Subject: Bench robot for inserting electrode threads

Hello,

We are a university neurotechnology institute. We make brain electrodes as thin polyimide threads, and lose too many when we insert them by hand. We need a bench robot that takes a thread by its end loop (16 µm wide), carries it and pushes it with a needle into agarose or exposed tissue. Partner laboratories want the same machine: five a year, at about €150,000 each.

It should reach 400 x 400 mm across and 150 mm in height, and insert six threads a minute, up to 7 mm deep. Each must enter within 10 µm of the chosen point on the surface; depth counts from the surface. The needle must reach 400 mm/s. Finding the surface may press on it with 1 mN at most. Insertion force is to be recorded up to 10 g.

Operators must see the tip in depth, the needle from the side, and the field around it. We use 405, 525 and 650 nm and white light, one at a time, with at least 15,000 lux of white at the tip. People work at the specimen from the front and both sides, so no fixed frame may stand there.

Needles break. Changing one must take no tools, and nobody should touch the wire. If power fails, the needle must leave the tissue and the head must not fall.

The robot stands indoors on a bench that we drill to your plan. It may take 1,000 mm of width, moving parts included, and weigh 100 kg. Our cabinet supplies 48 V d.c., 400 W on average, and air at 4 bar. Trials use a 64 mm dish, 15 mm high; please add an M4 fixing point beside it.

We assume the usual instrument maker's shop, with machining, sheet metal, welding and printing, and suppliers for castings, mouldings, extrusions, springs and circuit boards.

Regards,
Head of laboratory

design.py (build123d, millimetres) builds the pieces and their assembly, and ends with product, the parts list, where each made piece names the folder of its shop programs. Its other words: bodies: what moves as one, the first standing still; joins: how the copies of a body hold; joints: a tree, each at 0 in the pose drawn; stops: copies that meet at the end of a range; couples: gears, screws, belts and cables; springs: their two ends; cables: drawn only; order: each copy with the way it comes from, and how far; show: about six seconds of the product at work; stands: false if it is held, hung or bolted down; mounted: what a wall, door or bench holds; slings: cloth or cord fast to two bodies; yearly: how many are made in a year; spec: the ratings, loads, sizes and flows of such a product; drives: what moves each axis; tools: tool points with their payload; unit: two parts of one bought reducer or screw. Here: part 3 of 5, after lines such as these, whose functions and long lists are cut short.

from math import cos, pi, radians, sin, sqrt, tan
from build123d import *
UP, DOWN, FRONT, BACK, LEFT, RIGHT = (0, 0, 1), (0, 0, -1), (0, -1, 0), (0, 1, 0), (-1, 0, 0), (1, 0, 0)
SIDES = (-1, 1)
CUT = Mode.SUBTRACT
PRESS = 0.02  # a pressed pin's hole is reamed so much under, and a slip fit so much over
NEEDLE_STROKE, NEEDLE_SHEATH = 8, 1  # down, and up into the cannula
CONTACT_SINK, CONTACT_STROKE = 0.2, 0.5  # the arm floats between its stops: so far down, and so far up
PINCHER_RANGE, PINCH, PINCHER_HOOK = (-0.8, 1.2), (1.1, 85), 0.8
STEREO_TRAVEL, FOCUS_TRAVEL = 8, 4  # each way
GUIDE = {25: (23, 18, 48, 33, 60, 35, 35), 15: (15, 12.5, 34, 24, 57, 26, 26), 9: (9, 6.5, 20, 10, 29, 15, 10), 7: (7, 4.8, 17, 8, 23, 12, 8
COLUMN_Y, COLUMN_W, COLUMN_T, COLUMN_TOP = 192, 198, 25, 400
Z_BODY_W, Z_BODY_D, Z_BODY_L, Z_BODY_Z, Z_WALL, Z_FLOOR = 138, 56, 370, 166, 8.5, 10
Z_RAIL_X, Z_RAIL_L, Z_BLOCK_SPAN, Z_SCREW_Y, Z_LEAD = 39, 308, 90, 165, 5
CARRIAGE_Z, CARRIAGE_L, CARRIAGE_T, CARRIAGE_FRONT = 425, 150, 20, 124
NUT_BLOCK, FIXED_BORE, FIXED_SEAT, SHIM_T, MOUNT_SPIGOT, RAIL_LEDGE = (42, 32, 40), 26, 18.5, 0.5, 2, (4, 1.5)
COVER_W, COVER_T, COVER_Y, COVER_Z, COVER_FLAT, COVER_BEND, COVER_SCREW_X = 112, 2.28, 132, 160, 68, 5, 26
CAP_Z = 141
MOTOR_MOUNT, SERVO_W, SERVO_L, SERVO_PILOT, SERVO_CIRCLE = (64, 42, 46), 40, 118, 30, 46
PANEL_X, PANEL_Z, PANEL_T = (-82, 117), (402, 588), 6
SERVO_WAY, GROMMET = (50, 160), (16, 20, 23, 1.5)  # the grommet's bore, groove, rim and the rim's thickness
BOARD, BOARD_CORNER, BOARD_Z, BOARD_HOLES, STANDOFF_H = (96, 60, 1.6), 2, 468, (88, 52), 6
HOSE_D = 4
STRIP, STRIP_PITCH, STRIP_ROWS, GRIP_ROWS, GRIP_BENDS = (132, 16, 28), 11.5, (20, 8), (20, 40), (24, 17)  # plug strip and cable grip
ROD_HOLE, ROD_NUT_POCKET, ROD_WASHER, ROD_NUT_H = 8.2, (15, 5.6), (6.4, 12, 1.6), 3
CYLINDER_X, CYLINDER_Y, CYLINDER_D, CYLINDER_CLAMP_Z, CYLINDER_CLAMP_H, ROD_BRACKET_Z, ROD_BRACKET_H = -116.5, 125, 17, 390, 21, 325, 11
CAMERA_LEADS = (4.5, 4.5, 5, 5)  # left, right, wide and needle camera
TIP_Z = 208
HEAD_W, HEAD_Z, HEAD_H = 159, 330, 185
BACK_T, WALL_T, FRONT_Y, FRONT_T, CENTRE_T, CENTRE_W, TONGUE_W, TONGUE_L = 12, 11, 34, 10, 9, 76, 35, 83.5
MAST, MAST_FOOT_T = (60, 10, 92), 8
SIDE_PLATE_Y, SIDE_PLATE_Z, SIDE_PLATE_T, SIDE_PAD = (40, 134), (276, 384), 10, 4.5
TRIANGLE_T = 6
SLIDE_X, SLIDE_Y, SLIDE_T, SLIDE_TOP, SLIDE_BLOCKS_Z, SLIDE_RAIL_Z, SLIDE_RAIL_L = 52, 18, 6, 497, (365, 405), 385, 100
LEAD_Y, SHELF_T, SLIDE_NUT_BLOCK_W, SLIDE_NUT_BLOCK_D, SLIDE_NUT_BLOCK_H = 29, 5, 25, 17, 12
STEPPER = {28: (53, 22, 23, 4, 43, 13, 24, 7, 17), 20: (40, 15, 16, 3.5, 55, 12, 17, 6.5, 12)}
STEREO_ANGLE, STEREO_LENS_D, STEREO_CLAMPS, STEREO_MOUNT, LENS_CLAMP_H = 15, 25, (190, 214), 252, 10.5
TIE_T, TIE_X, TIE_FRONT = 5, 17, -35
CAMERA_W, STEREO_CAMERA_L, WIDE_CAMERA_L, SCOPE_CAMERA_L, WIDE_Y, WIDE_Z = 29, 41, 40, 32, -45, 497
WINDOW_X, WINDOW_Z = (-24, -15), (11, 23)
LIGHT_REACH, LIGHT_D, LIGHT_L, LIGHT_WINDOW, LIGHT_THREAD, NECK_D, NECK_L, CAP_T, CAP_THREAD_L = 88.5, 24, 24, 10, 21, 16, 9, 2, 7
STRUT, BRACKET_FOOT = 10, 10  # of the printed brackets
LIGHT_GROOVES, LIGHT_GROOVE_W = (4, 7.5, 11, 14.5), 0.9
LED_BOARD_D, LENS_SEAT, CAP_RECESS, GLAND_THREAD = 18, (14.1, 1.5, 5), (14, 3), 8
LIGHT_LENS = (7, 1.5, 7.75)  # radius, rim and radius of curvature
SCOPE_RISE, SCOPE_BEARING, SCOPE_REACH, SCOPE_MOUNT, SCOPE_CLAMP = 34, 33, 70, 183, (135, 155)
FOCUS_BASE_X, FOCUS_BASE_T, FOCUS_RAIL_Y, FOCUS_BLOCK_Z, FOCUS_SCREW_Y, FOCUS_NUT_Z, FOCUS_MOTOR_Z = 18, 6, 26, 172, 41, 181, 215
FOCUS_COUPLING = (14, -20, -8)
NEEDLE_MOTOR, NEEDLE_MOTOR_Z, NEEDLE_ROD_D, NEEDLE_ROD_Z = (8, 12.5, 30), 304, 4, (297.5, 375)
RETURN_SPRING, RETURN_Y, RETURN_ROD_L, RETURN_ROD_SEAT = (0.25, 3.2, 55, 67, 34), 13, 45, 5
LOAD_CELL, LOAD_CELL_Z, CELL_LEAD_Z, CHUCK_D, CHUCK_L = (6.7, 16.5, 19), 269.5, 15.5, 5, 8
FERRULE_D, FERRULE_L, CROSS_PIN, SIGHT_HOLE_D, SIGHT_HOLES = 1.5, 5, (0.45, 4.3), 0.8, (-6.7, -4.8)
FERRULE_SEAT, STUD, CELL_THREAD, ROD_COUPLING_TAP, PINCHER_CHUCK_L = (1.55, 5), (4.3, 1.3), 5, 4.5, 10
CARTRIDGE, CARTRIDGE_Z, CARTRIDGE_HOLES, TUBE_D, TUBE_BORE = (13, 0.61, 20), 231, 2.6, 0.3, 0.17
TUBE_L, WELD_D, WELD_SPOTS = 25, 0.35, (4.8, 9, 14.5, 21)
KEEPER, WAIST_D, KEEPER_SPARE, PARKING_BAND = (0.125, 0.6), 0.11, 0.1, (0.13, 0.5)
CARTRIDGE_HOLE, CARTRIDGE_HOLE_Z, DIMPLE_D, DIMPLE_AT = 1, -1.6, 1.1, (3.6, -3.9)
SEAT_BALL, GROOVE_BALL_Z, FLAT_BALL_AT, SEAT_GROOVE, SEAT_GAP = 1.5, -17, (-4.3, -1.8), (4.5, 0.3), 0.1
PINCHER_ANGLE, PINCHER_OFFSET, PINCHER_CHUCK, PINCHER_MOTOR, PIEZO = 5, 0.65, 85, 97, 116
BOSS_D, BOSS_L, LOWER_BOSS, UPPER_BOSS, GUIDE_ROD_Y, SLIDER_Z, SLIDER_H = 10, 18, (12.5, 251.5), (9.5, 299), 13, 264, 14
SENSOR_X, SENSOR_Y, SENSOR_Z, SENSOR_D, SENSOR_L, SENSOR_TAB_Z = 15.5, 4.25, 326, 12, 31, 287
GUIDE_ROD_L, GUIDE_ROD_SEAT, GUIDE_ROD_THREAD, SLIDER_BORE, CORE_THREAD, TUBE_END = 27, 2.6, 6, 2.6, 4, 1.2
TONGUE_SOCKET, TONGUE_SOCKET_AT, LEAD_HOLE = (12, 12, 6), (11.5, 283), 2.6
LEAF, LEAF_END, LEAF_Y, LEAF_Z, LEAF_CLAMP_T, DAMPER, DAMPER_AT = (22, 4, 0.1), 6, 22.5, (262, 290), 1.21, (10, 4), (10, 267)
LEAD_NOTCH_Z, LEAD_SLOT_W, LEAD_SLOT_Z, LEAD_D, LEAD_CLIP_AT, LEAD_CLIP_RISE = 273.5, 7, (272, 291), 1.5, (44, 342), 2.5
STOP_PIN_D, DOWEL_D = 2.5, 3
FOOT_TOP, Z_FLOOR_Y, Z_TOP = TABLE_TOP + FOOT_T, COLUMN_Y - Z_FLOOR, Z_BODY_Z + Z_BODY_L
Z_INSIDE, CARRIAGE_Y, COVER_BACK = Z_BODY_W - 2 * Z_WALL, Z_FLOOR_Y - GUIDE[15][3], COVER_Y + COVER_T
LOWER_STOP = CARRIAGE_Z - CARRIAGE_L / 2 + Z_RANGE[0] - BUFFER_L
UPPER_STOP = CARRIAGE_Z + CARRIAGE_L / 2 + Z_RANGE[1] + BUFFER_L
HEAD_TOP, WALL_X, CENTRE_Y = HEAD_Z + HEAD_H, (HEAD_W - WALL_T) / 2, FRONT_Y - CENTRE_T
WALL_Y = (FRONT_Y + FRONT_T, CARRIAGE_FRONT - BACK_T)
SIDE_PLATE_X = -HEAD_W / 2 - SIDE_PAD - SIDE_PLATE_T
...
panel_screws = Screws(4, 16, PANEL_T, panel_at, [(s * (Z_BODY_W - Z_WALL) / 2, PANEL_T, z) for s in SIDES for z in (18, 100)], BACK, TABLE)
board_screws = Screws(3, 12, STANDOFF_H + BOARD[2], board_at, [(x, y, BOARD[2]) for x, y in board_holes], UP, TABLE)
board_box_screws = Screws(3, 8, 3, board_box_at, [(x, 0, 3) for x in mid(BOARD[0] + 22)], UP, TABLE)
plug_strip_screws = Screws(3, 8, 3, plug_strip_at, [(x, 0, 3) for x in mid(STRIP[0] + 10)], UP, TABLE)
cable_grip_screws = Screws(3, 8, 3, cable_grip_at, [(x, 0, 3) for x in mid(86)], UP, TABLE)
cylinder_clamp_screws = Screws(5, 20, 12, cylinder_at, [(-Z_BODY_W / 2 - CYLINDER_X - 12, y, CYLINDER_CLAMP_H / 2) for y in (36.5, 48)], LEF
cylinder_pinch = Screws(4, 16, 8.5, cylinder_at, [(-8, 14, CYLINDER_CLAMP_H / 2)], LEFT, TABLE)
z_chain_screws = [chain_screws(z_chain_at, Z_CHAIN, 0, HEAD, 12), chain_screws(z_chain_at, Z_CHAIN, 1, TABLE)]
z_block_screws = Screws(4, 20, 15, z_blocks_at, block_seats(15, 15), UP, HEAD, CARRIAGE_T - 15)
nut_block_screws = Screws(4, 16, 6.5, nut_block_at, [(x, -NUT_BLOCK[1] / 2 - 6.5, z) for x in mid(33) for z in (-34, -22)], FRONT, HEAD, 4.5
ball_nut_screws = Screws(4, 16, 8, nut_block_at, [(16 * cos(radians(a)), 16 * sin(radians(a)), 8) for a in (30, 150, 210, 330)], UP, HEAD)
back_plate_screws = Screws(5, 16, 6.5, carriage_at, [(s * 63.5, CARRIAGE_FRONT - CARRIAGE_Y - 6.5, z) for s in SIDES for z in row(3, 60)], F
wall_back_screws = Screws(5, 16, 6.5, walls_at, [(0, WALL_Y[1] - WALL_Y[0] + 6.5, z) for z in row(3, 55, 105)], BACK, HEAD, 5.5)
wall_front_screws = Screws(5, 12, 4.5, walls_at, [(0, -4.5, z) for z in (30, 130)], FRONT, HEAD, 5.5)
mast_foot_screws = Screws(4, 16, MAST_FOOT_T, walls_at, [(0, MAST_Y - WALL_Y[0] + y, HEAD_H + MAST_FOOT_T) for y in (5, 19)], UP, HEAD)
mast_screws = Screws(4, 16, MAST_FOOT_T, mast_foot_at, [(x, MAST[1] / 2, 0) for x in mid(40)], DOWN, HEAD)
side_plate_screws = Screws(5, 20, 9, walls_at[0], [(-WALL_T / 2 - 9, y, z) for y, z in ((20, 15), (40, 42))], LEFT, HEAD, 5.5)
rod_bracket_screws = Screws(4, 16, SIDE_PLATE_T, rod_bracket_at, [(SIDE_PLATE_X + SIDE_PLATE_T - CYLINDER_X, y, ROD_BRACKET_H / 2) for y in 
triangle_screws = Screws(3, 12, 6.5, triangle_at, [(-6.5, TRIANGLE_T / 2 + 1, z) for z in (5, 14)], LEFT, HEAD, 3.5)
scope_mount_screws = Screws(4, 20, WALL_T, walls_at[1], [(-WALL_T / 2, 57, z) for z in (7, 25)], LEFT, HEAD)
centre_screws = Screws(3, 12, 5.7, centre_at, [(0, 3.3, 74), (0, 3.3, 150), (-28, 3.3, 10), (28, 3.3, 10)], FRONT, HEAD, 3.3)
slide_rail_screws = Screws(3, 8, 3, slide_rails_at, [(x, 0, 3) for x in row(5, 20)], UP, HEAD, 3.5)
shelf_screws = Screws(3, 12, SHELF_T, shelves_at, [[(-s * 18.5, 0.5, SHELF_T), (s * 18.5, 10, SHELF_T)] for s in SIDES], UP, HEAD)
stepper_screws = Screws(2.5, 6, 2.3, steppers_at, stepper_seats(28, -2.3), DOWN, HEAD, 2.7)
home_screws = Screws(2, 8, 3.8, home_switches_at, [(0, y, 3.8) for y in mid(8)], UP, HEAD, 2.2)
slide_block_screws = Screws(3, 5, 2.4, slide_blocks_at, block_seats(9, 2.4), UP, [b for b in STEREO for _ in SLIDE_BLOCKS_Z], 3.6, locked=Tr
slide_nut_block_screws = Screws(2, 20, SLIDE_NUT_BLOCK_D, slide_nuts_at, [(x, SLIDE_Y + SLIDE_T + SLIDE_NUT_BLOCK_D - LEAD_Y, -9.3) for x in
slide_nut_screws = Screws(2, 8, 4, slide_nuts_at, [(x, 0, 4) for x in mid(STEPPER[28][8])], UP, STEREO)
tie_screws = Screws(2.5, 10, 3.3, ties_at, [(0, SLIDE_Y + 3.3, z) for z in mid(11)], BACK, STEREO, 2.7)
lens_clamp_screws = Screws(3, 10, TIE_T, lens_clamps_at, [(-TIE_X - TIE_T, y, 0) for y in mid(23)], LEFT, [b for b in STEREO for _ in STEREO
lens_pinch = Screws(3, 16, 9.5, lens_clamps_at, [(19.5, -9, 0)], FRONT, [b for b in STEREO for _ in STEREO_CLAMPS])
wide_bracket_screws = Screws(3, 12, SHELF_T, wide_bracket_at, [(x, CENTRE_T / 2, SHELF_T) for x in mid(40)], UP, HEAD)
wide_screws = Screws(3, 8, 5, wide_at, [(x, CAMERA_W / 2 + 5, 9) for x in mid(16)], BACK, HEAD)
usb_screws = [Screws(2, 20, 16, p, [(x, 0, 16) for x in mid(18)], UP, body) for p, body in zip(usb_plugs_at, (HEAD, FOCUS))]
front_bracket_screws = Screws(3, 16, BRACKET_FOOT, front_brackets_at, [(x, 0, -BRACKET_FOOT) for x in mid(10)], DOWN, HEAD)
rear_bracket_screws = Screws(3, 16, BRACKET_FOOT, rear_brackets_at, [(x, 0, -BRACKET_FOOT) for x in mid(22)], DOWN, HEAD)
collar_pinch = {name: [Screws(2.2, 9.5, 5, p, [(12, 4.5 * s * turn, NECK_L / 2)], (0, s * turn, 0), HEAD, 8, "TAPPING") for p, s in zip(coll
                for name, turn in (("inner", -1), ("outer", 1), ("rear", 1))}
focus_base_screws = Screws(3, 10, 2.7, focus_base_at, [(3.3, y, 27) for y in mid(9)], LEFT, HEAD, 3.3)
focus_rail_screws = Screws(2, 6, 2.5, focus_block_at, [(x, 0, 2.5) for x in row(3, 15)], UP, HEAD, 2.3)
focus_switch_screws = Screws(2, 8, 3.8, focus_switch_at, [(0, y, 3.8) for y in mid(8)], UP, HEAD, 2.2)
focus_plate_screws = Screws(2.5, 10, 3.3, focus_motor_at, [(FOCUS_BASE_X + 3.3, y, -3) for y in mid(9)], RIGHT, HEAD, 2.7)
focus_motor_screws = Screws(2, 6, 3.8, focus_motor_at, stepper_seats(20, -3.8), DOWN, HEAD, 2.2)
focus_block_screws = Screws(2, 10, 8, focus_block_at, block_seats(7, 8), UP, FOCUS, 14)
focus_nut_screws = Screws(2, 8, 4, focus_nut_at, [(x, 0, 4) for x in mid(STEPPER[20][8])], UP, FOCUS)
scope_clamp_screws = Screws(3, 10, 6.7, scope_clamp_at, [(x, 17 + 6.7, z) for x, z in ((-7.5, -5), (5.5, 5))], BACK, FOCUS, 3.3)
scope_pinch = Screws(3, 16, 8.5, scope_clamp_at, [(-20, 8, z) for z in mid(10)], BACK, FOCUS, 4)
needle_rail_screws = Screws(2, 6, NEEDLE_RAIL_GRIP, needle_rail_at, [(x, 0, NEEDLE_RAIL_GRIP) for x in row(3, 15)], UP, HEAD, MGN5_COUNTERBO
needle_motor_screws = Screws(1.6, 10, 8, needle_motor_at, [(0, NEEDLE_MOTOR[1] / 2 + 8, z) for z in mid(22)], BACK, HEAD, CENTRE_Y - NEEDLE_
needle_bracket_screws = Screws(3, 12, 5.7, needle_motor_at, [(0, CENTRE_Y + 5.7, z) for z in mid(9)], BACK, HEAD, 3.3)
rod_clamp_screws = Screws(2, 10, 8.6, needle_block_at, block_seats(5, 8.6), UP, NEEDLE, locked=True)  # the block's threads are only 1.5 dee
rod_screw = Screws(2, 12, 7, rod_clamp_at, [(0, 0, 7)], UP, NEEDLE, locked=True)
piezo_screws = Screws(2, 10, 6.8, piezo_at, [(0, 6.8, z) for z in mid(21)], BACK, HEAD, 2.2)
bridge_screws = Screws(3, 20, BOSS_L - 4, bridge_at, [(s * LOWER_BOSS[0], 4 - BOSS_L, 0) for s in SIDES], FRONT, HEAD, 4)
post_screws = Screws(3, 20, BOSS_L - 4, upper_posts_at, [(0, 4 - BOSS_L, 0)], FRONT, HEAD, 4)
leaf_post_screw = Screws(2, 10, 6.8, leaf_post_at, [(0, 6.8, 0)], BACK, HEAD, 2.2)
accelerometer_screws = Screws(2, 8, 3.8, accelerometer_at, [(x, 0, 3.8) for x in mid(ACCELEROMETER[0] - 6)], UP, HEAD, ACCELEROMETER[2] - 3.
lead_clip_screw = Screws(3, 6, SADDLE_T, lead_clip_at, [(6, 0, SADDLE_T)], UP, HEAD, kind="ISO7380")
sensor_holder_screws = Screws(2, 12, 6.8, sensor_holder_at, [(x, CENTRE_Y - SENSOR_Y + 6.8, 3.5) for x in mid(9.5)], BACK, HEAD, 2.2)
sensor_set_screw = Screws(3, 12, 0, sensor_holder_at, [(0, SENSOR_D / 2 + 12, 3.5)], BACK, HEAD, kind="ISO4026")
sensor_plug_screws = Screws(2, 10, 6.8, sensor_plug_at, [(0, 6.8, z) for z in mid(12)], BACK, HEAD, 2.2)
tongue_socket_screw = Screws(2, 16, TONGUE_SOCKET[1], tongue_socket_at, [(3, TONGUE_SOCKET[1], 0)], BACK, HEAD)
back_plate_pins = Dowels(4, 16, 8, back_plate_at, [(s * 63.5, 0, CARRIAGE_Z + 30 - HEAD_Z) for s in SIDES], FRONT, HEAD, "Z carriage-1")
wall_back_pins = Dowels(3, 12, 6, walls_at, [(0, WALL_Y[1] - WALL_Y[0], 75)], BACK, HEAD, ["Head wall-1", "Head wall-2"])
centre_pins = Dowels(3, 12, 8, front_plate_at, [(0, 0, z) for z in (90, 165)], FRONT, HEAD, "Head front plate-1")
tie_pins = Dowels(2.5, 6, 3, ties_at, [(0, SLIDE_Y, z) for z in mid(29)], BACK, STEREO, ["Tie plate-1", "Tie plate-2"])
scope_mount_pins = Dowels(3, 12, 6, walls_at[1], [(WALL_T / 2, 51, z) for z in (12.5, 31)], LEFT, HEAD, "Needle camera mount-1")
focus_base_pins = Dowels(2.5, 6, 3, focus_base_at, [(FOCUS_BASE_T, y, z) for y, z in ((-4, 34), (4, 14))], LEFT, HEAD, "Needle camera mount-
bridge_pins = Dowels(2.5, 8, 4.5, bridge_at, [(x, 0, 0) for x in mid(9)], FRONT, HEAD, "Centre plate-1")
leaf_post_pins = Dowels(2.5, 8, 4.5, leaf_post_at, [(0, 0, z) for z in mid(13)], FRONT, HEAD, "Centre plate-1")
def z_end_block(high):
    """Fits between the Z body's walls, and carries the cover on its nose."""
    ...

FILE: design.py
def make_upper_bearing_block():
    high = Z_TOP - UPPER_STOP
    with BuildPart() as part:
        z_end_block(high)
        turned(bore(FIXED_BORE, 0, FIXED_SEAT), CUT)  # two 7000 bearings, their shim and the motor mount's spigot
        rod(22, (-high, 0), mode=CUT)
        tap(upper_block_at, z_end_screws, motor_mount_screws, cover_screws)
    return part.part


def make_motor_mount():
    """Its spigot centres it in the bearings' bore and holds their outer rings down; it carries the servo on its 30 mm pilot."""
    wide, deep, high = MOTOR_MOUNT
    with BuildPart() as part:
        block(mid(wide), mid(deep), (0, high), 3)
        rod(FIXED_BORE - 0.03, (-MOUNT_SPIGOT, 0))
        rod(22, (-MOUNT_SPIGOT, high), mode=CUT)
        turned(bore(SERVO_PILOT + 0.03, high, 4), CUT)
        block(mid(14), (-deep / 2, 0), (7, 37), 4, "y", CUT)  # window for the coupling's screws
        clear(upper_block_at, motor_mount_screws)
        tap(upper_block_at, servo_screws)
    return part.part

def make_ball_screw():
    low = LOWER_STOP - Z_TOP
    with BuildPart() as part:
        shaft(low - 9, (8.005, low), (12, -FIXED_SEAT), (10, 6), (8, 20))  # the foot is ground to k5, for the 608 bearing
    return part.part


def make_locknut():
    """KM0: its narrow face bears on the inner ring only."""
    with BuildPart() as part:
        turned([(10, 0), (13.5, 0), (18, 1.3), (18, 4), (10, 4)])
        for turn in range(0, 360, 90):
            block((7, 9), mid(3), (0, 4), mode=CUT, at=Rot(0, 0, turn))
    return part.part


def make_ball_nut():
    with BuildPart() as part:
        rod(42, (0, 8))
        block(mid(42), mid(28), (0, 8), mode=Mode.INTERSECT)
        rod(21.96, (-30, 0))
        rod(12.06, (-30, 8), mode=CUT)
        clear(nut_block_at, ball_nut_screws)
    return part.part


def make_nut_block():
    with BuildPart() as part:
        block(mid(NUT_BLOCK[0]), mid(NUT_BLOCK[1]), (-NUT_BLOCK[2], 0), 1)
        turned(bore(22, 0, NUT_BLOCK[2]), CUT)
        tap(nut_block_at, ball_nut_screws, nut_block_screws)
    return part.part


def make_bellows_coupling():
    with BuildPart() as part:
        turned([(8, 0), (19, 0), (19, 8), *((d, 8.5 + k) for k, d in enumerate((15, 18.5) * 4 + (15, 15))), (19, 18), (19, 26), (8, 26)])
        for z in (4, 22):
            rod(4, (-9.5, -3), (6, z), "y", CUT)
    return part.part


def make_servo():
    """40 mm flange, 30 mm pilot; motor, brake and encoder one behind the other."""
    with BuildPart() as part:
        block(mid(SERVO_W), mid(SERVO_W), (0, 5), 3)
        rod(SERVO_PILOT, (-2.5, 0))
        for z, across in (((5, 64), 38), ((64, 98), 37), ((98, SERVO_L), 35)):
            rod(across, z, sides=8, at=Rot(0, 0, 22.5))
        for z in (52, 106):
            block((15, 29), mid(14), mid(14, z), 2, "x")
        shaft(-2.5, (8.06, 14), (22, 54.1), (8.06, 60), mode=CUT)
        clear(servo_at, servo_screws)
    return part.part


def make_servo_rotor():
    with BuildPart() as part:
        shaft(-22, (8, 14.05), (21, 54.05), (8, 59))
    return part.part


def make_z_carriage():
    """Rides behind the cover; two ears reach out through the slots."""
    front, neck = CARRIAGE_FRONT - CARRIAGE_Y, (COVER_W / 2 + 1, Z_INSIDE / 2 - 0.5)
    side = [(22, 0), (neck[1], 0), (neck[1], front + 11), (70, front + 11), (70, front), (neck[0], front), (neck[0], -CARRIAGE_T)]
    groove = Z_SCREW_Y - NUT_BLOCK[1] / 2 - CARRIAGE_Y
    with BuildPart() as part:
        prism([(22, groove), *side, *((-x, y) for x, y in reversed(side)), (-22, groove)], mid(CARRIAGE_L))
        clear(carriage_at, z_block_screws, nut_block_screws)
        tap(carriage_at, back_plate_screws, through=11)
        pressed(carriage_at, back_plate_pins, 11)
    return part.part


COVER_RADIUS = 3


def make_z_cover():
    """A flat middle and two edges bent slightly back."""
    flat, edge, a = COVER_FLAT / 2, (COVER_W - COVER_FLAT) / 2, radians(COVER_BEND)
    outside = [(flat, 0, COVER_RADIUS + COVER_T), (flat + edge * cos(a), edge * sin(a))]
    inside = [(flat + edge * cos(a) - COVER_T * sin(a), edge * sin(a) + COVER_T * cos(a)), (flat - COVER_T * tan(a / 2), COVER_T, COVER_RADIUS)]
    side = outside + inside
    with BuildPart() as part:
        prism(side + [(-c[0], *c[1:]) for c in reversed(side)], (0, Z_TOP - COVER_Z), "y")
        clear(cover_at, cover_screws)
    return part.part


def make_z_cap():
    half, deep, low, seat = Z_BODY_W / 2, COLUMN_Y - COVER_Y, CAP_Z - Z_BODY_Z, COVER_Z - Z_BODY_Z
    with BuildPart() as part:
        with BuildSketch(Plane.XZ.offset(0.5)):
            with BuildLine():
                Polyline((-half + 1.5, low + 6), (-half, 0), (half, 0), (half - 1.5, low + 6))
                ThreePointArc((half - 1.5, low + 6), (0, low), (-half + 1.5, low + 6))
            make_face()
        extrude(amount=deep - 0.5)
        fillet(part.edges().filter_by(Axis.Y).group_by(Axis.Z)[0], 5)
        prism([(-half, 0), (half, 0), (half, 4 - deep, 3), (COVER_FLAT / 2, -deep), (-COVER_FLAT / 2, -deep), (-half, 4 - deep, 3)], (low, 0), mode=Mode.INTERSECT)
        block(mid(Z_INSIDE + 0.6), (-deep, 0.4 - Z_FLOOR), (seat, 0), mode=CUT)
        block(mid(64), (8 - deep, -14), (low + 5, seat), 6, mode=CUT)
        clear(cap_at, cap_screws)
    return part.part


def make_cable_panel():
    (left, right), high = PANEL_X, PANEL_Z[1] - PANEL_Z[0]
    with BuildPart() as part:
        prism([(left, 0, 2), (COLUMN_W / 2 + 1, 0, 4), (COLUMN_W / 2 + 1, -31, 2), (right, -31, 2), (right, high, 2), (left, high, 2)], (0, PANEL_T), "y")
        rod(GROMMET[1], (0, PANEL_T), SERVO_WAY, "y", CUT)  # way for the servo's cables
        clear(panel_at, panel_screws)
        tap(panel_at, board_screws, board_box_screws, plug_strip_screws, cable_grip_screws, z_chain_screws[1], through=PANEL_T)
        tap(panel_at, earth_screws, through=PANEL_T, k=1)
    return part.part


def make_grommet():
    hole, groove, rim, lip = GROMMET
    with BuildPart() as part:
        shaft(-lip, (rim, 0), (groove, PANEL_T), (rim, PANEL_T + lip))
        rod(hole, (-lip, PANEL_T + lip), mode=CUT)
    return part.part


def make_light_driver():
    with BuildPart() as part:
        block(mid(BOARD[0]), mid(BOARD[1]), (0, BOARD[2]), BOARD_CORNER)
        for hole in board_holes:
            rod(3.2, (0, BOARD[2]), hole, mode=CUT)
    return part.part


def make_junction_cover():
    """Covers the light driver and the wiring below the plug strip."""
    wide, tall, deep, wall = BOARD[0] + 12, BOARD[1] + 24, 34, 2
    with BuildPart() as part:
        block(mid(wide), mid(tall), (0, deep), 5)
        block(mid(BOARD[0] + 32), mid(14), (0, 3), 4)
        block(mid(wide - 2 * wall), mid(tall - 2 * wall), (0, deep - wall), 3, mode=CUT)
        block(mid(74), mid(tall), (-4, 25), 3, "y", CUT)
        for x in row(6, 12):
            block(mid(4, x), mid(40), (deep - wall, deep), 1.9, mode=CUT)
        clear(board_box_at, board_box_screws)
    return part.part


def make_plug_strip():
    """Two rows of keyed sockets for the head's leads above."""
    with BuildPart() as part:
        block(mid(STRIP[0]), mid(STRIP[1]), (0, STRIP[2]), 1.5)
        block(mid(STRIP[0] + 18), mid(10), (0, 3), 3)
        for x in row(11, STRIP_PITCH):
            for z in STRIP_ROWS:
                block(mid(8, x), (STRIP[1] / 2 - 5, STRIP[1] / 2), mid(8, z), mode=CUT)
        clear(plug_strip_at, plug_strip_screws)
    return part.part


def make_cable_grip():
    """Takes the pull of the trunk and camera cables under the junction cover."""
    with BuildPart() as part:
        block(mid(76), mid(10), (0, GRIP_ROWS[1] + 8), 1.5)
        block(mid(94), mid(10), (0, 3), 3)
        for x in TRUNK_LANES:
            rod(6, mid(10), (-x, GRIP_ROWS[0]), "y", CUT)
        for x, d in zip(TRUNK_LANES[1:], CAMERA_LEADS):
            rod(d, mid(10), (-x, GRIP_ROWS[1]), "y", CUT)
        clear(cable_grip_at, cable_grip_screws)
    return part.part


def make_cylinder_barrel():
    """ISO 6432, bore 16, stroke 160, nose M16 x 1.5."""
    with BuildPart() as part:
        shaft(-38, (14, -36), (16, -23), (14, -21), (19, -5), (17.6, -4), (19, -1), (CYLINDER_D, 196), (CYLINDER_D - 0.6, 197), (CYLINDER_D, 204), (9, 210))
        shaft(-38, (6.06, 28), (16, 198), mode=CUT)
        rod(5, (205, 210), mode=CUT)
        rod(5, (4.5, 9.6), (0, -10), "y", CUT)
    return part.part


def make_cylinder_rod():
    with BuildPart() as part:
        shaft(ROD_BRACKET_Z - CYLINDER_CLAMP_Z, (6, 180), (15.94, 190))
        for s in SIDES:  # spanner flats
            block(mid(6), (s * 2.5, s * 3), mid(4, ROD_BRACKET_Z + 20 - CYLINDER_CLAMP_Z), mode=CUT)
    return part.part


def make_air_elbow():
    with BuildPart() as part:
        shaft(-4, (5, 0), (8, 5), (9, 15))
        rod(9, (0, 11), (0, 11), "x")
        rod(10.5, (11, 13), (0, 11), "x")
        rod(HOSE_D, (5, 13), (0, 11), "x", CUT)
    return part.part


def make_cylinder_clamp():
    wall = -Z_BODY_W / 2 - CYLINDER_X
    with BuildPart() as part:
        prism([(-12, -12, 11), (12, -12, 11), (12, 6, 6), (wall, 16), (wall, 55), (wall - 12, 55, 2), (wall - 12, 27, 6), (8, 20), (-8, 20, 1), (-8, 9, 2), (-12, 6, 3)], (0, CYLINDER_CLAMP_H))
        turned(bore(CYLINDER_D + 0.03, CYLINDER_CLAMP_H, CYLINDER_CLAMP_H), CUT)
        block(mid(1), (0, 20), (0, CYLINDER_CLAMP_H), mode=CUT)
        clear(cylinder_at, cylinder_clamp_screws, cylinder_pinch)
        tap(cylinder_at, cylinder_pinch)
    return part.part


def make_rod_bracket():
    """The cylinder's rod floats 1 mm each way in its hole, until its two nuts are tightened with the head at the top."""
    with BuildPart() as part:
        prism([(-9, -9, 8.9), (SIDE_PLATE_X - CYLINDER_X, -9), (SIDE_PLATE_X - CYLINDER_X, 9), (-9, 9, 8.9)], (0, ROD_BRACKET_H))
        shaft(0, ROD_NUT_POCKET, (ROD_HOLE, ROD_BRACKET_H), mode=CUT)
        tap(rod_bracket_at, rod_bracket_screws)
    return part.part


# ======================================================================== Head frame
def make_head_back_plate():
    with BuildPart() as part:
        block(mid(HEAD_W), (-BACK_T, 0), (0, HEAD_H), 1, "y")
        block(mid(96), (-BACK_T, 0), (24, HEAD_H - 20), 12, "y", CUT)
        clear(back_plate_at, back_plate_screws, wall_back_screws)
        tap(back_plate_at, rear_bracket_screws)
        slipped(back_plate_at, back_plate_pins, BACK_T)
        for k in (0, 1):
            slipped(back_plate_at, wall_back_pins, BACK_T, k)
    return part.part


def make_head_wall():
    """One piece for both sides: it has the holes for the side plate and for the needle camera's mount."""
    with BuildPart() as part:
        block(mid(WALL_T), (0, WALL_Y[1] - WALL_Y[0]), (0, HEAD_H))
        tap(walls_at[0], wall_back_screws, wall_front_screws, mast_foot_screws, k=0)
        tap(walls_at[0], side_plate_screws, through=WALL_T)
        clear(walls_at[1], scope_mount_screws)
        pressed(walls_at[0], wall_back_pins)
        slipped(walls_at[1], scope_mount_pins, WALL_T)
        cut_holes(within(walls_at[0], [wall_pins_at[0] * Pos(0, 0, -FRONT_T)]), pin_hole(DOWEL_D - PRESS, 6))
    return part.part


def make_head_front_plate():
    half, notch, floor = HEAD_W / 2, mid(28, SLIDE_X), SLIDE_TOP - SLIDE_NUT_BLOCK_H - STEREO_TRAVEL - 5 - HEAD_Z
    side = [(half, 0, 1), (half, HEAD_H, 1), (notch[1], HEAD_H), (notch[1], floor, 4), (notch[0], floor, 4), (notch[0], HEAD_H)]
    with BuildPart() as part:
        prism(side + [(-c[0], *c[1:]) for c in reversed(side)], (0, FRONT_T), "y")
        block(WINDOW_X, (0, FRONT_T), WINDOW_Z, 2, "y", CUT)
        clear(front_plate_at, wall_front_screws)
        tap(front_plate_at, centre_screws, slide_rail_screws, home_screws, through=FRONT_T)
        tap(front_plate_at, shelf_screws, front_bracket_screws, accelerometer_screws, lead_clip_screw)
        tap(front_plate_at, earth_screws, k=2)
        pressed(front_plate_at, centre_pins, FRONT_T)
        for x, z in LEAD_WAYS:
            rod(LEAD_HOLE, (0, FRONT_T), (x, z - HEAD_Z), "y", CUT)
        rod(4.5, (0, FRONT_T), (SENSOR_X, sensor_set_screw.places[0].position.Z - HEAD_Z), "y", CUT)  # for the key that sets the contact sensor
        cut_holes(within(front_plate_at, stereo_pins_at), pin_hole(DOWEL_D - PRESS, 6.5))
        hole_and_slot([p * frame((0, 0, -FRONT_T), DOWN) for p in within(front_plate_at, wall_pins_at)], DOWEL_D, FRONT_T, True)
    return part.part


def make_centre_plate():
    """Carries the whole inserter; its tongue reaches down behind the arm."""
    side = [(TONGUE_W / 2, -TONGUE_L, BOSS_D / 2), (TONGUE_W / 2, -20, 10), (21, -14, 10), (21, 0, 6), (CENTRE_W / 2, 0, 2), (CENTRE_W / 2, HEAD_H)]
    with BuildPart() as part:
        prism(side + [(-c[0], *c[1:]) for c in reversed(side)], (0, CENTRE_T), "y")
        block(WINDOW_X, (0, CENTRE_T), WINDOW_Z, 2, "y", CUT)
        block((9, 16), (0, 1.5), (60, 94), 3.3, "y", CUT)
        for spare in ((-15.5, 74), (-13.5, 40), (-15.5, 122.5)):
            rod(2.6, (0, CENTRE_T), spare, "y", CUT)
        rod(3.4, (0, CENTRE_T), (SENSOR_X, sensor_set_screw.places[0].position.Z - HEAD_Z), "y", CUT)
        clear(centre_at, centre_screws, needle_bracket_screws, piezo_screws, sensor_holder_screws, sensor_plug_screws, leaf_post_screw)
        tap(centre_at, bridge_screws, post_screws, needle_rail_screws, through=CENTRE_T)
        rod(DAMPER[0] + 0.1, (0, DAMPER[1]), mode=CUT, at=centre_at.inverse() * damper_at)
        slipped(centre_at, centre_pins)
        for pins in (bridge_pins, leaf_post_pins):
            pressed(centre_at, pins)
        tap(centre_at, shelf_screws, wide_bracket_screws, tongue_socket_screw)
        block(mid(LEAD_SLOT_W), (0, CENTRE_T), [z - HEAD_Z for z in LEAD_SLOT_Z], 3.3, "y", CUT)
        for x, z in (COIL_WAY, *LEAD_WAYS):
            rod(LEAD_HOLE, (0, CENTRE_T), (x, z - HEAD_Z), "y", CUT)
        cut_holes(within(centre_at, needle_pins_at), pin_hole(STOP_PIN_D - PRESS, 4))
    return part.part


def make_mast_foot():
    with BuildPart() as part:
        block(mid(HEAD_W), (0, 24), (0, MAST_FOOT_T), 2)
        clear(mast_foot_at, mast_foot_screws, mast_screws)
    return part.part


def make_chain_mast():
    with BuildPart() as part:
        prism([(-MAST[0] / 2, 0), (MAST[0] / 2, 0), (MAST[0] / 2, MAST[2], 6), (-MAST[0] / 2, MAST[2], 6)], (0, MAST[1]), "y")
        block(mid(36), (0, MAST[1]), (18, 52), 8, "y", CUT)
        tap(mast_at, mast_screws)
        tap(mast_at, z_chain_screws[0], through=MAST[1])
    return part.part


def make_side_plate():
    """Hangs on the head's left wall: the air cylinder pulls on its back, the triangular bracket stands on its foot."""
    deep, high, pad = SIDE_PLATE_Y[1] - SIDE_PLATE_Y[0], SIDE_PLATE_Z[1] - SIDE_PLATE_Z[0], HEAD_Z - SIDE_PLATE_Z[0]
    with BuildPart() as part:
        prism([(0, 0, 1), (16, 0, 3), (46, pad - 9, 10), (deep, pad - 9, 2), (deep, pad + 14, 3), (62, high, 5), (0, high, 1)], (0, SIDE_PLATE_T), "x")
        block((SIDE_PLATE_T, SIDE_PLATE_T + SIDE_PAD), (12, 56), (pad + 4, high - 3), 4, "x")
        clear(side_plate_at, side_plate_screws, rod_bracket_screws, triangle_screws)
    return part.part


def make_triangular_bracket():
    outline = [(0, 0), (29, 0, 8), (45, -14, 8), (52.5, -27, 1.5), (62.5, -7, 2), (36, 19, 8), (0, 19)]
    pockets = [[(11, 16), (11, 3), (25, 3)], [(17, 16.5), (33, 16.5), (29, 5)], [(36, 1.5), (40, 12), (49, 3)], [(46, -9), (53, 1), (60, -7.5)]]
    with BuildPart() as part:
        prism(outline, (1, 1 + TRIANGLE_T), "y")
        for pocket in pockets:
            prism([(*c, 1.3) for c in pocket], (1, 3.5), "y", CUT)
        for d, centre in ((4.5, (42.5, -3.5)), (3.1, (52.5, -15)), (1.9, (47.5, -12.3)), (1.9, (57, -12.3)), (1.9, (52.5, -21))):
            rod(d, (1, 1 + TRIANGLE_T), centre, "y", CUT)
        tap(triangle_at, triangle_screws)
    return part.part


# ======================================================================== Cameras
def make_stepper(size, at, pattern):
    """Hybrid stepper: its front face is z = 0, and the lead screw leaves downward."""
    length, pilot, _, screw = STEPPER[size][:4]
    half, corner = size / 2, size / 2 - 0.07 * size
    with BuildPart() as part:
        for z, c in (((0, 0.15 * length), corner + 0.04 * size), ((0.15 * length, 0.82 * length), corner - 0.05 * size), ((0.82 * length, length), corner + 0.04 * size)):
            prism([(half, c), (c, half), (-c, half), (-half, c), (-half, -c), (-c, -half), (c, -half), (half, -c)], z)
        rod(pilot - 0.04, (-1.5, 0))
        shaft(-1.5, (screw + 0.06, 8), (0.55 * size, length - 8), (screw + 0.06, length), mode=CUT)
        tap(at, pattern, through=4.5, k=0)
    return part.part


def make_lead_screw(size, coupled=False):
    length, _, _, screw, out, rear = STEPPER[size][:6]
    with BuildPart() as part:
        shaft(-out, (screw, 8.05), (0.55 * size - 0.6, length - 8.05), (screw, length + rear))
        if coupled:  # a clamp coupling joins screw and motor shaft
            d, low, high = FOCUS_COUPLING
            shaft(low, (d, low + 5), (d - 3, high - 5), (d, high))
            for z in (low + 2.5, high - 2.5):
                rod(3, (-d / 2, -2), (4, z), "x", CUT)
            block(mid(0.6), (screw / 2 + 0.5, d / 2), (low, high), mode=CUT)
    return part.part


def make_lead_nut(size, at, pattern):
    screw, flange, body = STEPPER[size][3], *STEPPER[size][6:8]
    with BuildPart() as part:
        shaft(-8, (body - 0.05, 0), (flange, 4))
        rod(screw + 0.06, (-8, 4), mode=CUT)
        clear(at, pattern, k=0)
    return part.part


def make_shelf(side):
    k = SIDES.index(side)
    with BuildPart() as part:
        block((-side * 23, side * 22.5), (-15.5, 15), (0, SHELF_T), 2)
        turned(bore(STEPPER[28][1], SHELF_T, SHELF_T), CUT)
        clear(shelves_at[k], stepper_screws, shelf_screws, k=k)
    return part.part


def make_left_shelf():
    return make_shelf(-1)


def make_right_shelf():
    return make_shelf(1)


def make_slide_plate(side):
    """Rides on two blocks; its wing reaches over the centre plate and carries the tie plate."""
    k, high = SIDES.index(side), SLIDE_TOP - HEAD_Z
    outline = [(-13, high, 1), (14, high, 1), (14, 56, 8), (12, 22, 8), (7, 14, 6), (7, 0, 1), (-8, 0, 1), (-13, 16, 6), (-13, 56, 4), (-27, 60, 2), (-18, 97, 2), (-13, 103, 6)]
    with BuildPart() as part:
        prism([(side * x, z, r) for x, z, r in outline], (0, SLIDE_T), "y")
        clear(slides_at[k], slide_block_screws, tie_screws)
        tap(slides_at[k], slide_nut_block_screws, k=k)
        slipped(slides_at[k], tie_pins, SLIDE_T, k)
        x, _, z = stereo_pins_at[2 * k + 1].position - slides_at[k].position
        rod(DOWEL_D + 0.4, (0, SLIDE_T), (x, z), "y", CUT)  # the upper stop pin is pressed in through it, behind the lens
    return part.part


def make_left_slide_plate():
    return make_slide_plate(-1)


def make_right_slide_plate():
    return make_slide_plate(1)


def make_slide_nut_block():
    front = SLIDE_Y + SLIDE_T - LEAD_Y
    with BuildPart() as part:
        block(mid(SLIDE_NUT_BLOCK_W), (front, front + SLIDE_NUT_BLOCK_D), (-SLIDE_NUT_BLOCK_H, 0), 1)
        rod(STEPPER[28][7], (-SLIDE_NUT_BLOCK_H, 0), mode=CUT)
        tap(slide_nuts_at[0], slide_nut_screws, k=0)
        clear(slide_nuts_at[0], slide_nut_block_screws, k=0)
    return part.part


def make_tie_plate():
    with BuildPart() as part:
        block(mid(TIE_T), (TIE_FRONT, SLIDE_Y), mid(STEREO_CLAMPS[1] - STEREO_CLAMPS[0] + LENS_CLAMP_H), 1, "x")
        clear(ties_at[0], lens_clamp_screws)
        tap(ties_at[0], tie_screws, k=0)
        pressed(ties_at[0], tie_pins)
    return part.part


def make_lens_clamp():
    with BuildPart() as part:
        prism([(-TIE_X, -16, 1), (10, -16, 6), (16, -9, 3), (24, -9, 1), (24, 9, 1), (16, 9, 3), (10, 16, 6), (-TIE_X, 16, 1)], mid(LENS_CLAMP_H))
        turned(bore(STEREO_LENS_D + 0.03, LENS_CLAMP_H / 2, LENS_CLAMP_H), CUT)
        block((0, 24), mid(1), mid(LENS_CLAMP_H), mode=CUT)
        clear(lens_clamps_at[0], lens_pinch, k=0)
        tap(lens_clamps_at[0], lens_pinch, through=8.5, k=0)
        tap(lens_clamps_at[0], lens_clamp_screws, k=0)
    return part.part


C_MOUNT, C_PITCH, C_DEPTH = 25.4, 0.794, 4  # 1 inch x 32


def make_stereo_lens():
    """Long-distance video lens; z = 0 is its C-mount shoulder."""
    with BuildPart() as part:
        shaft(-126, (16, -108), (STEREO_LENS_D, -26), (27, -12), (24, -9), (28, 0), (C_MOUNT, C_DEPTH))
        rod(12, (-126, -124), mode=CUT)
        rod(5, (-17, -12), (0, -22), "y")
        rod(2, (-17, -15.5), (0, -22), "y", CUT, sides=6)
    return part.part

def make_camera(length, at, seams, round_plug=None, locks=None, pattern=None):
    with BuildPart() as part:
        block(mid(CAMERA_W), mid(CAMERA_W), (0, length), 1.5)
        for z in seams:  # between the housing and its end caps
            block(mid(CAMERA_W), mid(CAMERA_W), mid(0.5, z), mode=CUT)
            block(mid(CAMERA_W - 1), mid(CAMERA_W - 1), mid(0.5, z), 1)
        rod(C_MOUNT, (0, C_DEPTH + 1), mode=CUT)
        for x in () if locks else mid(18):  # mounting holes, and the heads of the case screws
            for z in (8, length - 5):
                rod(2.5, (-CAMERA_W / 2, 1.5 - CAMERA_W / 2), (x, z), "y", CUT)
            rod(3, (-CAMERA_W / 2 - 0.4, -CAMERA_W / 2), (0.65 * x, 5), "y")
            rod(1.3, (-CAMERA_W / 2 - 0.4, 0.5 - CAMERA_W / 2), (0.65 * x, 5), "y", CUT, sides=6)
        if round_plug:
            rod(8, (length - 6, length), round_plug, mode=CUT)
        if locks:
            tap(at, locks, through=5)
        if pattern:
            tap(at, pattern, through=4)
            for x in mid(20):  # the sunk screws of its front cap
                rod(2, (-CAMERA_W / 2, 0.6 - CAMERA_W / 2), (x, 2.5), "y", CUT)
    return part.part


def make_round_plug():
    with BuildPart() as part:
        turned([(0, -5), (8, -5), (8, 0), (12, 0), (12, 4), (14, 4), (14, 9), (13, 9.5), (14, 10), (14, 15), (12, 17), (0, 17)])
        for turn in range(0, 360, 30):
            block((6.3, 8), mid(1.4), (13, 17), mode=CUT, at=Rot(0, 0, turn))
    return part.part


def make_plug_boot():
    with BuildPart() as part:
        turned([(0, 0), (11, 0), (13, 3), (13, 13), (8, 27), (0, 27)])
        for turn in range(0, 360, 45):
            prism([(5.4, 14), (7, 14), (7, 27), (3.2, 27)], mid(1.2), "y", CUT, Rot(0, 0, turn))
    return part.part


def make_usb_plug():
    with BuildPart() as part:
        block(mid(24), mid(10), (0, 16), 1, "y")
        clear(usb_plugs_at[0], usb_screws[0])
    return part.part


def make_wide_lens():
    """Focal length 8.5: at the tip's height it sees 86 mm each way in y, and the needle stands 45 behind its axis."""
    with BuildPart() as part:
        shaft(-42, (32, -36), (30.5, -35), (32, -21), (30.5, -20), (32, -15), (30.5, -14), (32, -8), (28, -3.5), (27, -3), (28, 0), (C_MOUNT, C_DEPTH))
        rod(26, (-42, -39), mode=CUT)
        for turn in range(15, 360, 30):  # grip flutes of the focus and iris rings
            for z in ((-28, -21), (-14, -8)):
                block((15.5, 17), mid(2.5), z, mode=CUT, at=Rot(0, 0, turn))
        rod(4, (15, 20), (0, -23), "x")
    return part.part


def make_wide_camera_bracket():
    front = WIDE_Y + CAMERA_W / 2 - CENTRE_Y
    side = [(27, CENTRE_T, 1), (27, 0, 1), (13, -6, 5), (13, front)]
    with BuildPart() as part:
        prism(side + [(-c[0], *c[1:]) for c in reversed(side)], (0, SHELF_T))
        block(mid(26), (front, front + 5), (-14, 0))
        clear(wide_bracket_at, wide_bracket_screws, wide_screws)
    return part.part


def make_scope_lens():
    """Telecentric lens, 70 mm working distance; z = 0 is its C-mount shoulder."""
    with BuildPart() as part:
        shaft(SCOPE_REACH - SCOPE_MOUNT, (16, -42), (24, -8), (28, 0), (C_MOUNT, C_DEPTH))
        rod(13, (SCOPE_REACH - SCOPE_MOUNT, SCOPE_REACH - SCOPE_MOUNT + 2), mode=CUT)
    return part.part


def make_scope_clamp():
    high = SCOPE_CLAMP[1] - SCOPE_CLAMP[0]
    with BuildPart() as part:
        prism([(-12, 17, 1), (17, 17, 9), (17, -17, 16), (-9, -17, 10), (-14, -12, 4), (-25, -12, 1), (-25, 12, 1), (-12, 12, 3)], mid(high))
        turned(bore(24.03, high / 2, high), CUT)
        block((-25, 0), mid(1), mid(high), mode=CUT)
        clear(scope_clamp_at, scope_pinch)
        tap(scope_clamp_at, scope_pinch, through=11.5)
        tap(scope_clamp_at, scope_clamp_screws, through=10)
    return part.part


def make_focus_carriage():
    low, top, post = SCOPE_CLAMP[0] - FOCUS_BLOCK_Z, FOCUS_NUT_Z - FOCUS_BLOCK_Z, FOCUS_SCREW_Y - FOCUS_RAIL_Y
    with BuildPart() as part:
        prism([(-9, low, 1), (1, low, 2), (1, -14, 4), (9.5, -8, 3), (9.5, 0, 3), (post + 9, 0, 3), (post + 9, top, 3), (-9, top, 1)], (-22, 0), "x")
        rod(STEPPER[20][7], (-1, top), (GUIDE[7][3] - FOCUS_BASE_X, post), mode=CUT)
        clear(focus_carriage_at, focus_block_screws, scope_clamp_screws)
        tap(focus_carriage_at, focus_nut_screws)
    return part.part


def make_focus_base():
    top = FOCUS_MOTOR_Z - FOCUS_BLOCK_Z
    with BuildPart() as part:
        prism([(-9, -35, 2), (9, -35, 2), (10, 0, 6), (25, 20, 6), (25, top, 1), (-9, top, 2)], (0, FOCUS_BASE_T), "x")
        clear(focus_base_at, focus_base_screws, focus_plate_screws)
        slipped(focus_base_at, focus_base_pins, FOCUS_BASE_T)
        tap(focus_base_at, focus_rail_screws, focus_switch_screws, through=FOCUS_BASE_T)
        cut_holes(within(focus_base_at, focus_pins_at), pin_hole(STOP_PIN_D - PRESS, FOCUS_BASE_T, True))
    return part.part


def make_focus_motor_plate():
    with BuildPart() as part:
        prism([(-11.5, -11.5, 2), (FOCUS_BASE_X, -11.5), (FOCUS_BASE_X, 11.5), (-11.5, 11.5, 2)], (-6, 0))
        turned(bore(STEPPER[20][1], 0, 6), CUT)
        clear(focus_motor_at, focus_motor_screws)
        tap(focus_motor_at, focus_plate_screws)
    return part.part


def make_scope_mount():
    """A wedge between the head's right wall and the focus base."""
    def on_base(x):
        return (FOCUS_BASE_X + FOCUS_BASE_T + (x + HEAD_W / 2) * sin(radians(SCOPE_BEARING))) / cos(radians(SCOPE_BEARING)) - scope_mount_at.position.Y
    with BuildPart() as part:
        prism([(0, on_base(3)), (3, on_base(3)), (42, on_base(42), 1), (35, 20, 4), (0, 20)], (0, 36))
        tap(scope_mount_at, scope_mount_screws, focus_base_screws)
        for pins in (scope_mount_pins, focus_base_pins):
            pressed(scope_mount_at, pins, jig=True)
    return part.part


# ======================================================================== Lights
LIGHT_BORE = LIGHT_THREAD - 1


def make_light_body(grooved=False):
    with BuildPart() as part:
        turned([(LIGHT_WINDOW, 0), (LIGHT_D - 0.8, 0), (LIGHT_D, 0.4), (LIGHT_D, LIGHT_L), (LIGHT_THREAD, LIGHT_L), (LIGHT_THREAD, LIGHT_L - CAP_THREAD_L - 2),
                (LIGHT_BORE, LIGHT_L - CAP_THREAD_L - 2), (LIGHT_BORE, LENS_SEAT[2]), (LENS_SEAT[0], LENS_SEAT[2]), LENS_SEAT[:2], (LIGHT_WINDOW, LENS_SEAT[1])])
        for z in LIGHT_GROOVES if grooved else ():
            turned([(LIGHT_D - 1, z), (LIGHT_D + 1, z), (LIGHT_D + 1, z + LIGHT_GROOVE_W), (LIGHT_D - 1, z + LIGHT_GROOVE_W)], CUT)
    return part.part


def make_grooved_light_body():
    return make_light_body(True)


def make_light_cap():
    """Screws into the body, carries the LED board on its nose and the gland in its neck; z = 0 is its shoulder."""
    top, nose = CAP_T + NECK_L, -CAP_THREAD_L
    with BuildPart() as part:
        turned([(CAP_RECESS[0], nose), (LIGHT_THREAD - 1.4, nose), (LIGHT_THREAD, nose + 0.7), (LIGHT_THREAD, -2), (LIGHT_THREAD - 1.6, -2), (LIGHT_THREAD - 1.6, 0), (LIGHT_D, 0), (LIGHT_D, CAP_T),
                (NECK_D, CAP_T), (NECK_D, top - 0.4), (NECK_D - 0.8, top), (GLAND_THREAD, top), (GLAND_THREAD, nose + CAP_RECESS[1]), (CAP_RECESS[0], nose + CAP_RECESS[1])])
    return part.part


def make_led_board():
    with BuildPart() as part:
        rod(LED_BOARD_D, (0, BOARD[2]))
    return part.part


def make_light_lens():
    """Focal length 15. The LEDs stand at half of it, so that all four colours fall on the tip, 3.8 times as bright as without it: about 4000 lux from each white one."""
    r, rim, curve = LIGHT_LENS
    high = rim + curve - sqrt(curve ** 2 - r ** 2)
    with BuildPart() as part:
        with BuildSketch(Plane.XZ):
            with BuildLine():
                Polyline((0, high), (0, 0), (r, 0), (r, rim))
                RadiusArc((r, rim), (0, high), -curve)
            make_face()
        revolve(axis=Axis.Z)
    return part.part


def make_gland():
    with BuildPart() as part:
        shaft(-6, (8, 0), (11, 14), (9, 15.5))
        rod(12, (0, 2.5), sides=6)
        rod(12, (4.5, 13), sides=6)
        rod(4.2, (-6, 15.5), mode=CUT)
    return part.part


def collar(at):
    rod(LIGHT_D, (0, NECK_L), at=at)
    block((6, 15), mid(9), (0, NECK_L), 1.5, at=at)


def open_collar(at, piece_at, pinch):
    """Bore, slit and pinch screw of a collar, with room for the light below it and the gland above."""
    shaft(-LIGHT_L, (LIGHT_D + 1, 0.1), (NECK_D + 0.05, NECK_L - 0.1), (LIGHT_D + 1, NECK_L + 8), mode=CUT, at=at)
    block((0, 16), mid(1), (0, NECK_L), mode=CUT, at=at)
    clear(piece_at, pinch)
    cut_holes(within(piece_at, pinch.places), [(0, -pinch.grip), (1.7, -pinch.grip), (1.7, -14), (0, -14)])


def make_front_light_bracket(side):
    k = SIDES.index(side)
    at = front_brackets_at[k]
    inner, outer = within(at, [collars_at["inner"][k], collars_at["outer"][k]])
    with BuildPart() as part:
        block(mid(19), mid(FRONT_T), (-BRACKET_FOOT, 0), 2)
        strut(point(outer, -8, 0, NECK_L / 2), (side * 6.5, -FRONT_T / 2 - 5, -10), STRUT, STRUT)
        block((side * 0.5, side * 12.5), (-FRONT_T / 2 - 9, -FRONT_T / 2 + 1), (-16, 0), 1)
        strut(point(inner, 0, 0, NECK_L / 2), point(outer, 0, 0, NECK_L / 2), 9, 8.5)
        for place, name in ((inner, "inner"), (outer, "outer")):
            collar(place)
            open_collar(place, at, collar_pinch[name][k])
        clear(at, front_bracket_screws, k=k)
    return part.part


def make_rear_light_bracket(side):
    k = SIDES.index(side)
    at = rear_brackets_at[k]
    place = at.inverse() * collars_at["rear"][k]
    with BuildPart() as part:
        block(mid(30), mid(BACK_T), (-BRACKET_FOOT, 0), 2)
        collar(place)
        block((-23, -8), mid(STRUT + 1), (0, NECK_L), 1.5, at=place)
        strut(point(place, -18, 0, NECK_L / 2), (0, -1, -6), STRUT, STRUT)
        open_collar(place, at, collar_pinch["rear"][k])
        clear(at, rear_bracket_screws, k=k)
    return part.part


def make_left_front_light_bracket():
    return make_front_light_bracket(-1)


def make_right_front_light_bracket():
    return make_front_light_bracket(1)


def make_left_rear_light_bracket():
    return make_rear_light_bracket(-1)


def make_right_rear_light_bracket():
    return make_rear_light_bracket(1)


# ======================================================================== Inserter
def make_needle_motor():
    with BuildPart() as part:
        block(*(mid(size) for size in NEEDLE_MOTOR), 0.5)
        rod(NEEDLE_ROD_D + 0.08, mid(NEEDLE_MOTOR[2]), mode=CUT)
        tap(needle_motor_at, needle_motor_screws, through=3)
    return part.part


def make_needle_motor_rod():
    with BuildPart() as part:
        shaft(-3.5, (2, 0), (NEEDLE_ROD_D, NEEDLE_ROD_Z[1] - NEEDLE_ROD_Z[0]))
        tap(needle_rod_at, rod_screw, through=6)
    return part.part


def make_needle_motor_bracket():
    """Its top seats the return spring and holds that spring's rod."""
    low, top = -NEEDLE_MOTOR[2] / 2, return_spring_at.position.Z - needle_motor_at.position.Z
    with BuildPart() as part:
        block(mid(NEEDLE_MOTOR[0]), (NEEDLE_MOTOR[1] / 2, CENTRE_Y), (low, top))
        clear(needle_motor_at, needle_motor_screws)
        tap(needle_motor_at, needle_bracket_screws)
        cut_holes([Pos(0, RETURN_Y, top)], pin_hole(2.03, RETURN_ROD_SEAT))
    return part.part


def make_rod_clamp():
    """The motor's rod butts under it, and finds its own place by 0.3 mm each way before its screw is tightened."""
    back, foot = CENTRE_Y - GUIDE[5][3], rod_clamp_screws.grip
    with BuildPart() as part:
        prism([(-5, 0), (back, 0), (back, 15), (back - foot, 15), (back - foot, 7, 1.3), (-5, 7)], mid(13), "x")
        for y in (0, RETURN_Y):
            rod(2.6, (0, 15), (0, y), mode=CUT)
        clear(rod_clamp_at, rod_clamp_screws)
    return part.part


ROD_COUPLING_L = NEEDLE_ROD_Z[0] - LOAD_CELL_Z - LOAD_CELL[2]


def stud(way_out):
    """An M3 stud with its relief, on the face z = 0; it goes in with thread lock."""
    length, relief = STUD
    turned([(d, way_out * z) for d, z in ((0, length), (2.4, length), (3, length - 0.3), (3, relief), (2.2, relief), (2.2, 0), (0, 0))])


def make_rod_coupling():
    """Takes the rod's M2 stud above, and screws into the load cell below."""
    with BuildPart() as part:
        rod(CHUCK_D, (0, ROD_COUPLING_L))
        stud(-1)
        cut_holes([Pos(0, 0, ROD_COUPLING_L)], tapped_hole(2, 0, ROD_COUPLING_TAP))
    return part.part


def make_load_cell():
    """Its S-beam lies between two covers; the lead leaves at the back."""
    thick, wide, high = LOAD_CELL
    with BuildPart() as part:
        block(mid(thick - 0.8), mid(wide), (0.8, high - 0.8), 1.2, "x")
        block(mid(thick), mid(wide - 1.4), (1.5, high - 1.5), 1, "x")
        rod(5.5, (0, high))
        rod(2.6, (0, wide / 2 + 1.5), (0, CELL_LEAD_Z), "y")
        for z in ((0, CELL_THREAD), (high - CELL_THREAD, high)):
            rod(3, z, mode=CUT)
    return part.part


def make_needle_chuck():
    """An M3 stem with a lock nut. A magnet draws the ferrule home with 0.4 N along the axis, so no tool touches the load cell when the cartridge is changed."""
    with BuildPart() as part:
        turned([(0, -CHUCK_L), (3, -CHUCK_L), (3, STUD[0] - 0.3), (2.4, STUD[0]), (0, STUD[0])])
        cut_holes([frame((0, 0, -CHUCK_L), DOWN)], [(0, 0), (FERRULE_SEAT[0], 0), *drill_end(FERRULE_SEAT[0], -FERRULE_SEAT[1])])
        for z in SIGHT_HOLES:  # they show that the ferrule is home
            rod(SIGHT_HOLE_D, mid(3), (0, z), "y", CUT)
    return part.part


def ferrule(top):
    """The magnetic stainless end of a drive tube, with its cross pin."""
    rod(FERRULE_D, (top - FERRULE_L, top))
    rod(CROSS_PIN[0], mid(CROSS_PIN[1]), (0, top - FERRULE_L + 0.5), "y")


def waist(low, high):
    """The ends of a drive tube's waist, for a stroke from low to high with the arm anywhere between its stops."""
    return TUBE_TOP - KEEPER[1] - high - CONTACT_SINK - KEEPER_SPARE, TUBE_TOP - low + CONTACT_STROKE + KEEPER_SPARE


def make_needle():
    """Etched to 24 micrometres from 40 micrometre tungsten-rhenium wire; its 12 micrometre point enters the thread's loop, and the shoulder drives it.

    Past the top of its stroke a band of silicone grips in the guide tube's mouth with about 20 mN: a cartridge comes, and comes out, with its point sheathed.
    """
    top, (foot, head) = chuck_magnets_at[0].position.Z - TIP_Z, waist(-NEEDLE_STROKE, NEEDLE_SHEATH)
    with BuildPart() as part:
        shaft(0, (0.012, 0.08), (0.024, NEEDLE_STROKE), (0.04, NEEDLE_STROKE + 6), (0.15, foot - PARKING_BAND[1]), (PARKING_BAND[0], foot), (WAIST_D, head), (0.15, top))
        ferrule(top)
    return part.part


def make_pincher():
    """50 micrometre tungsten wire in a drive tube with a ferrule. Its maker threads it through its guide tube, and then bends the hook in line with the cross pin."""
    foot, head = waist(*PINCHER_RANGE)
    with BuildPart() as part:
        shaft(-0.6, (0.05, 0.1), (0.15, foot), (WAIST_D, head), (0.15, PINCHER_CHUCK + FERRULE_L))
        ferrule(PINCHER_CHUCK + FERRULE_L)
        rod(0.04, (-PINCHER_HOOK, 0), (0, -0.57), "y")
    return part.part


def make_guide_tube():
    """With its swaged mouth, and the spots of weld that hold it on the plate."""
    neck = TUBE_TOP - KEEPER[1]
    with BuildPart() as part:
        shaft(TUBE_END, (TUBE_D, neck), (TUBE_D - TUBE_BORE + KEEPER[0], TUBE_TOP))
        for z in WELD_SPOTS:
            for x in mid(TUBE_BORE + WELD_D + 0.06):
                rod(WELD_D, (0.02, TUBE_D / 2), (x, z), "y")
        shaft(TUBE_END, (TUBE_BORE, neck), (KEEPER[0], TUBE_TOP), mode=CUT)
    return part.part


def make_tube(outside, inside, span):
    with BuildPart() as part:
        rod(outside, span)
        rod(inside, span, mode=CUT)
    return part.part


CARTRIDGE_OUTLINE = [(CARTRIDGE[0] / 2, 0), (CARTRIDGE[0] / 2, -2.3), (3, -8), (1.6, -CARTRIDGE[2])]


def make_cartridge_plate():
    """The guide tubes are welded on in a jig that has the same three balls as the arm."""
    with BuildPart() as part:
        prism(CARTRIDGE_OUTLINE + [(-x, y) for x, y in reversed(CARTRIDGE_OUTLINE)], (0, CARTRIDGE[1]))
        for x in mid(CARTRIDGE_HOLES):
            rod(CARTRIDGE_HOLE, (0, CARTRIDGE[1]), (x, CARTRIDGE_HOLE_Z), mode=CUT)
        block(mid(CARTRIDGE_HOLE), (-CARTRIDGE[2], SEAT_GROOVE[0] - CARTRIDGE[2]), (0, SEAT_GROOVE[1]), mode=CUT)
        cut_holes([Pos(s * DIMPLE_AT[0], DIMPLE_AT[1], CARTRIDGE[1]) for s in SIDES], [(0, 0), (DIMPLE_D, 0), (0, -DIMPLE_D / 2 / tan(radians(59)))])
    return part.part
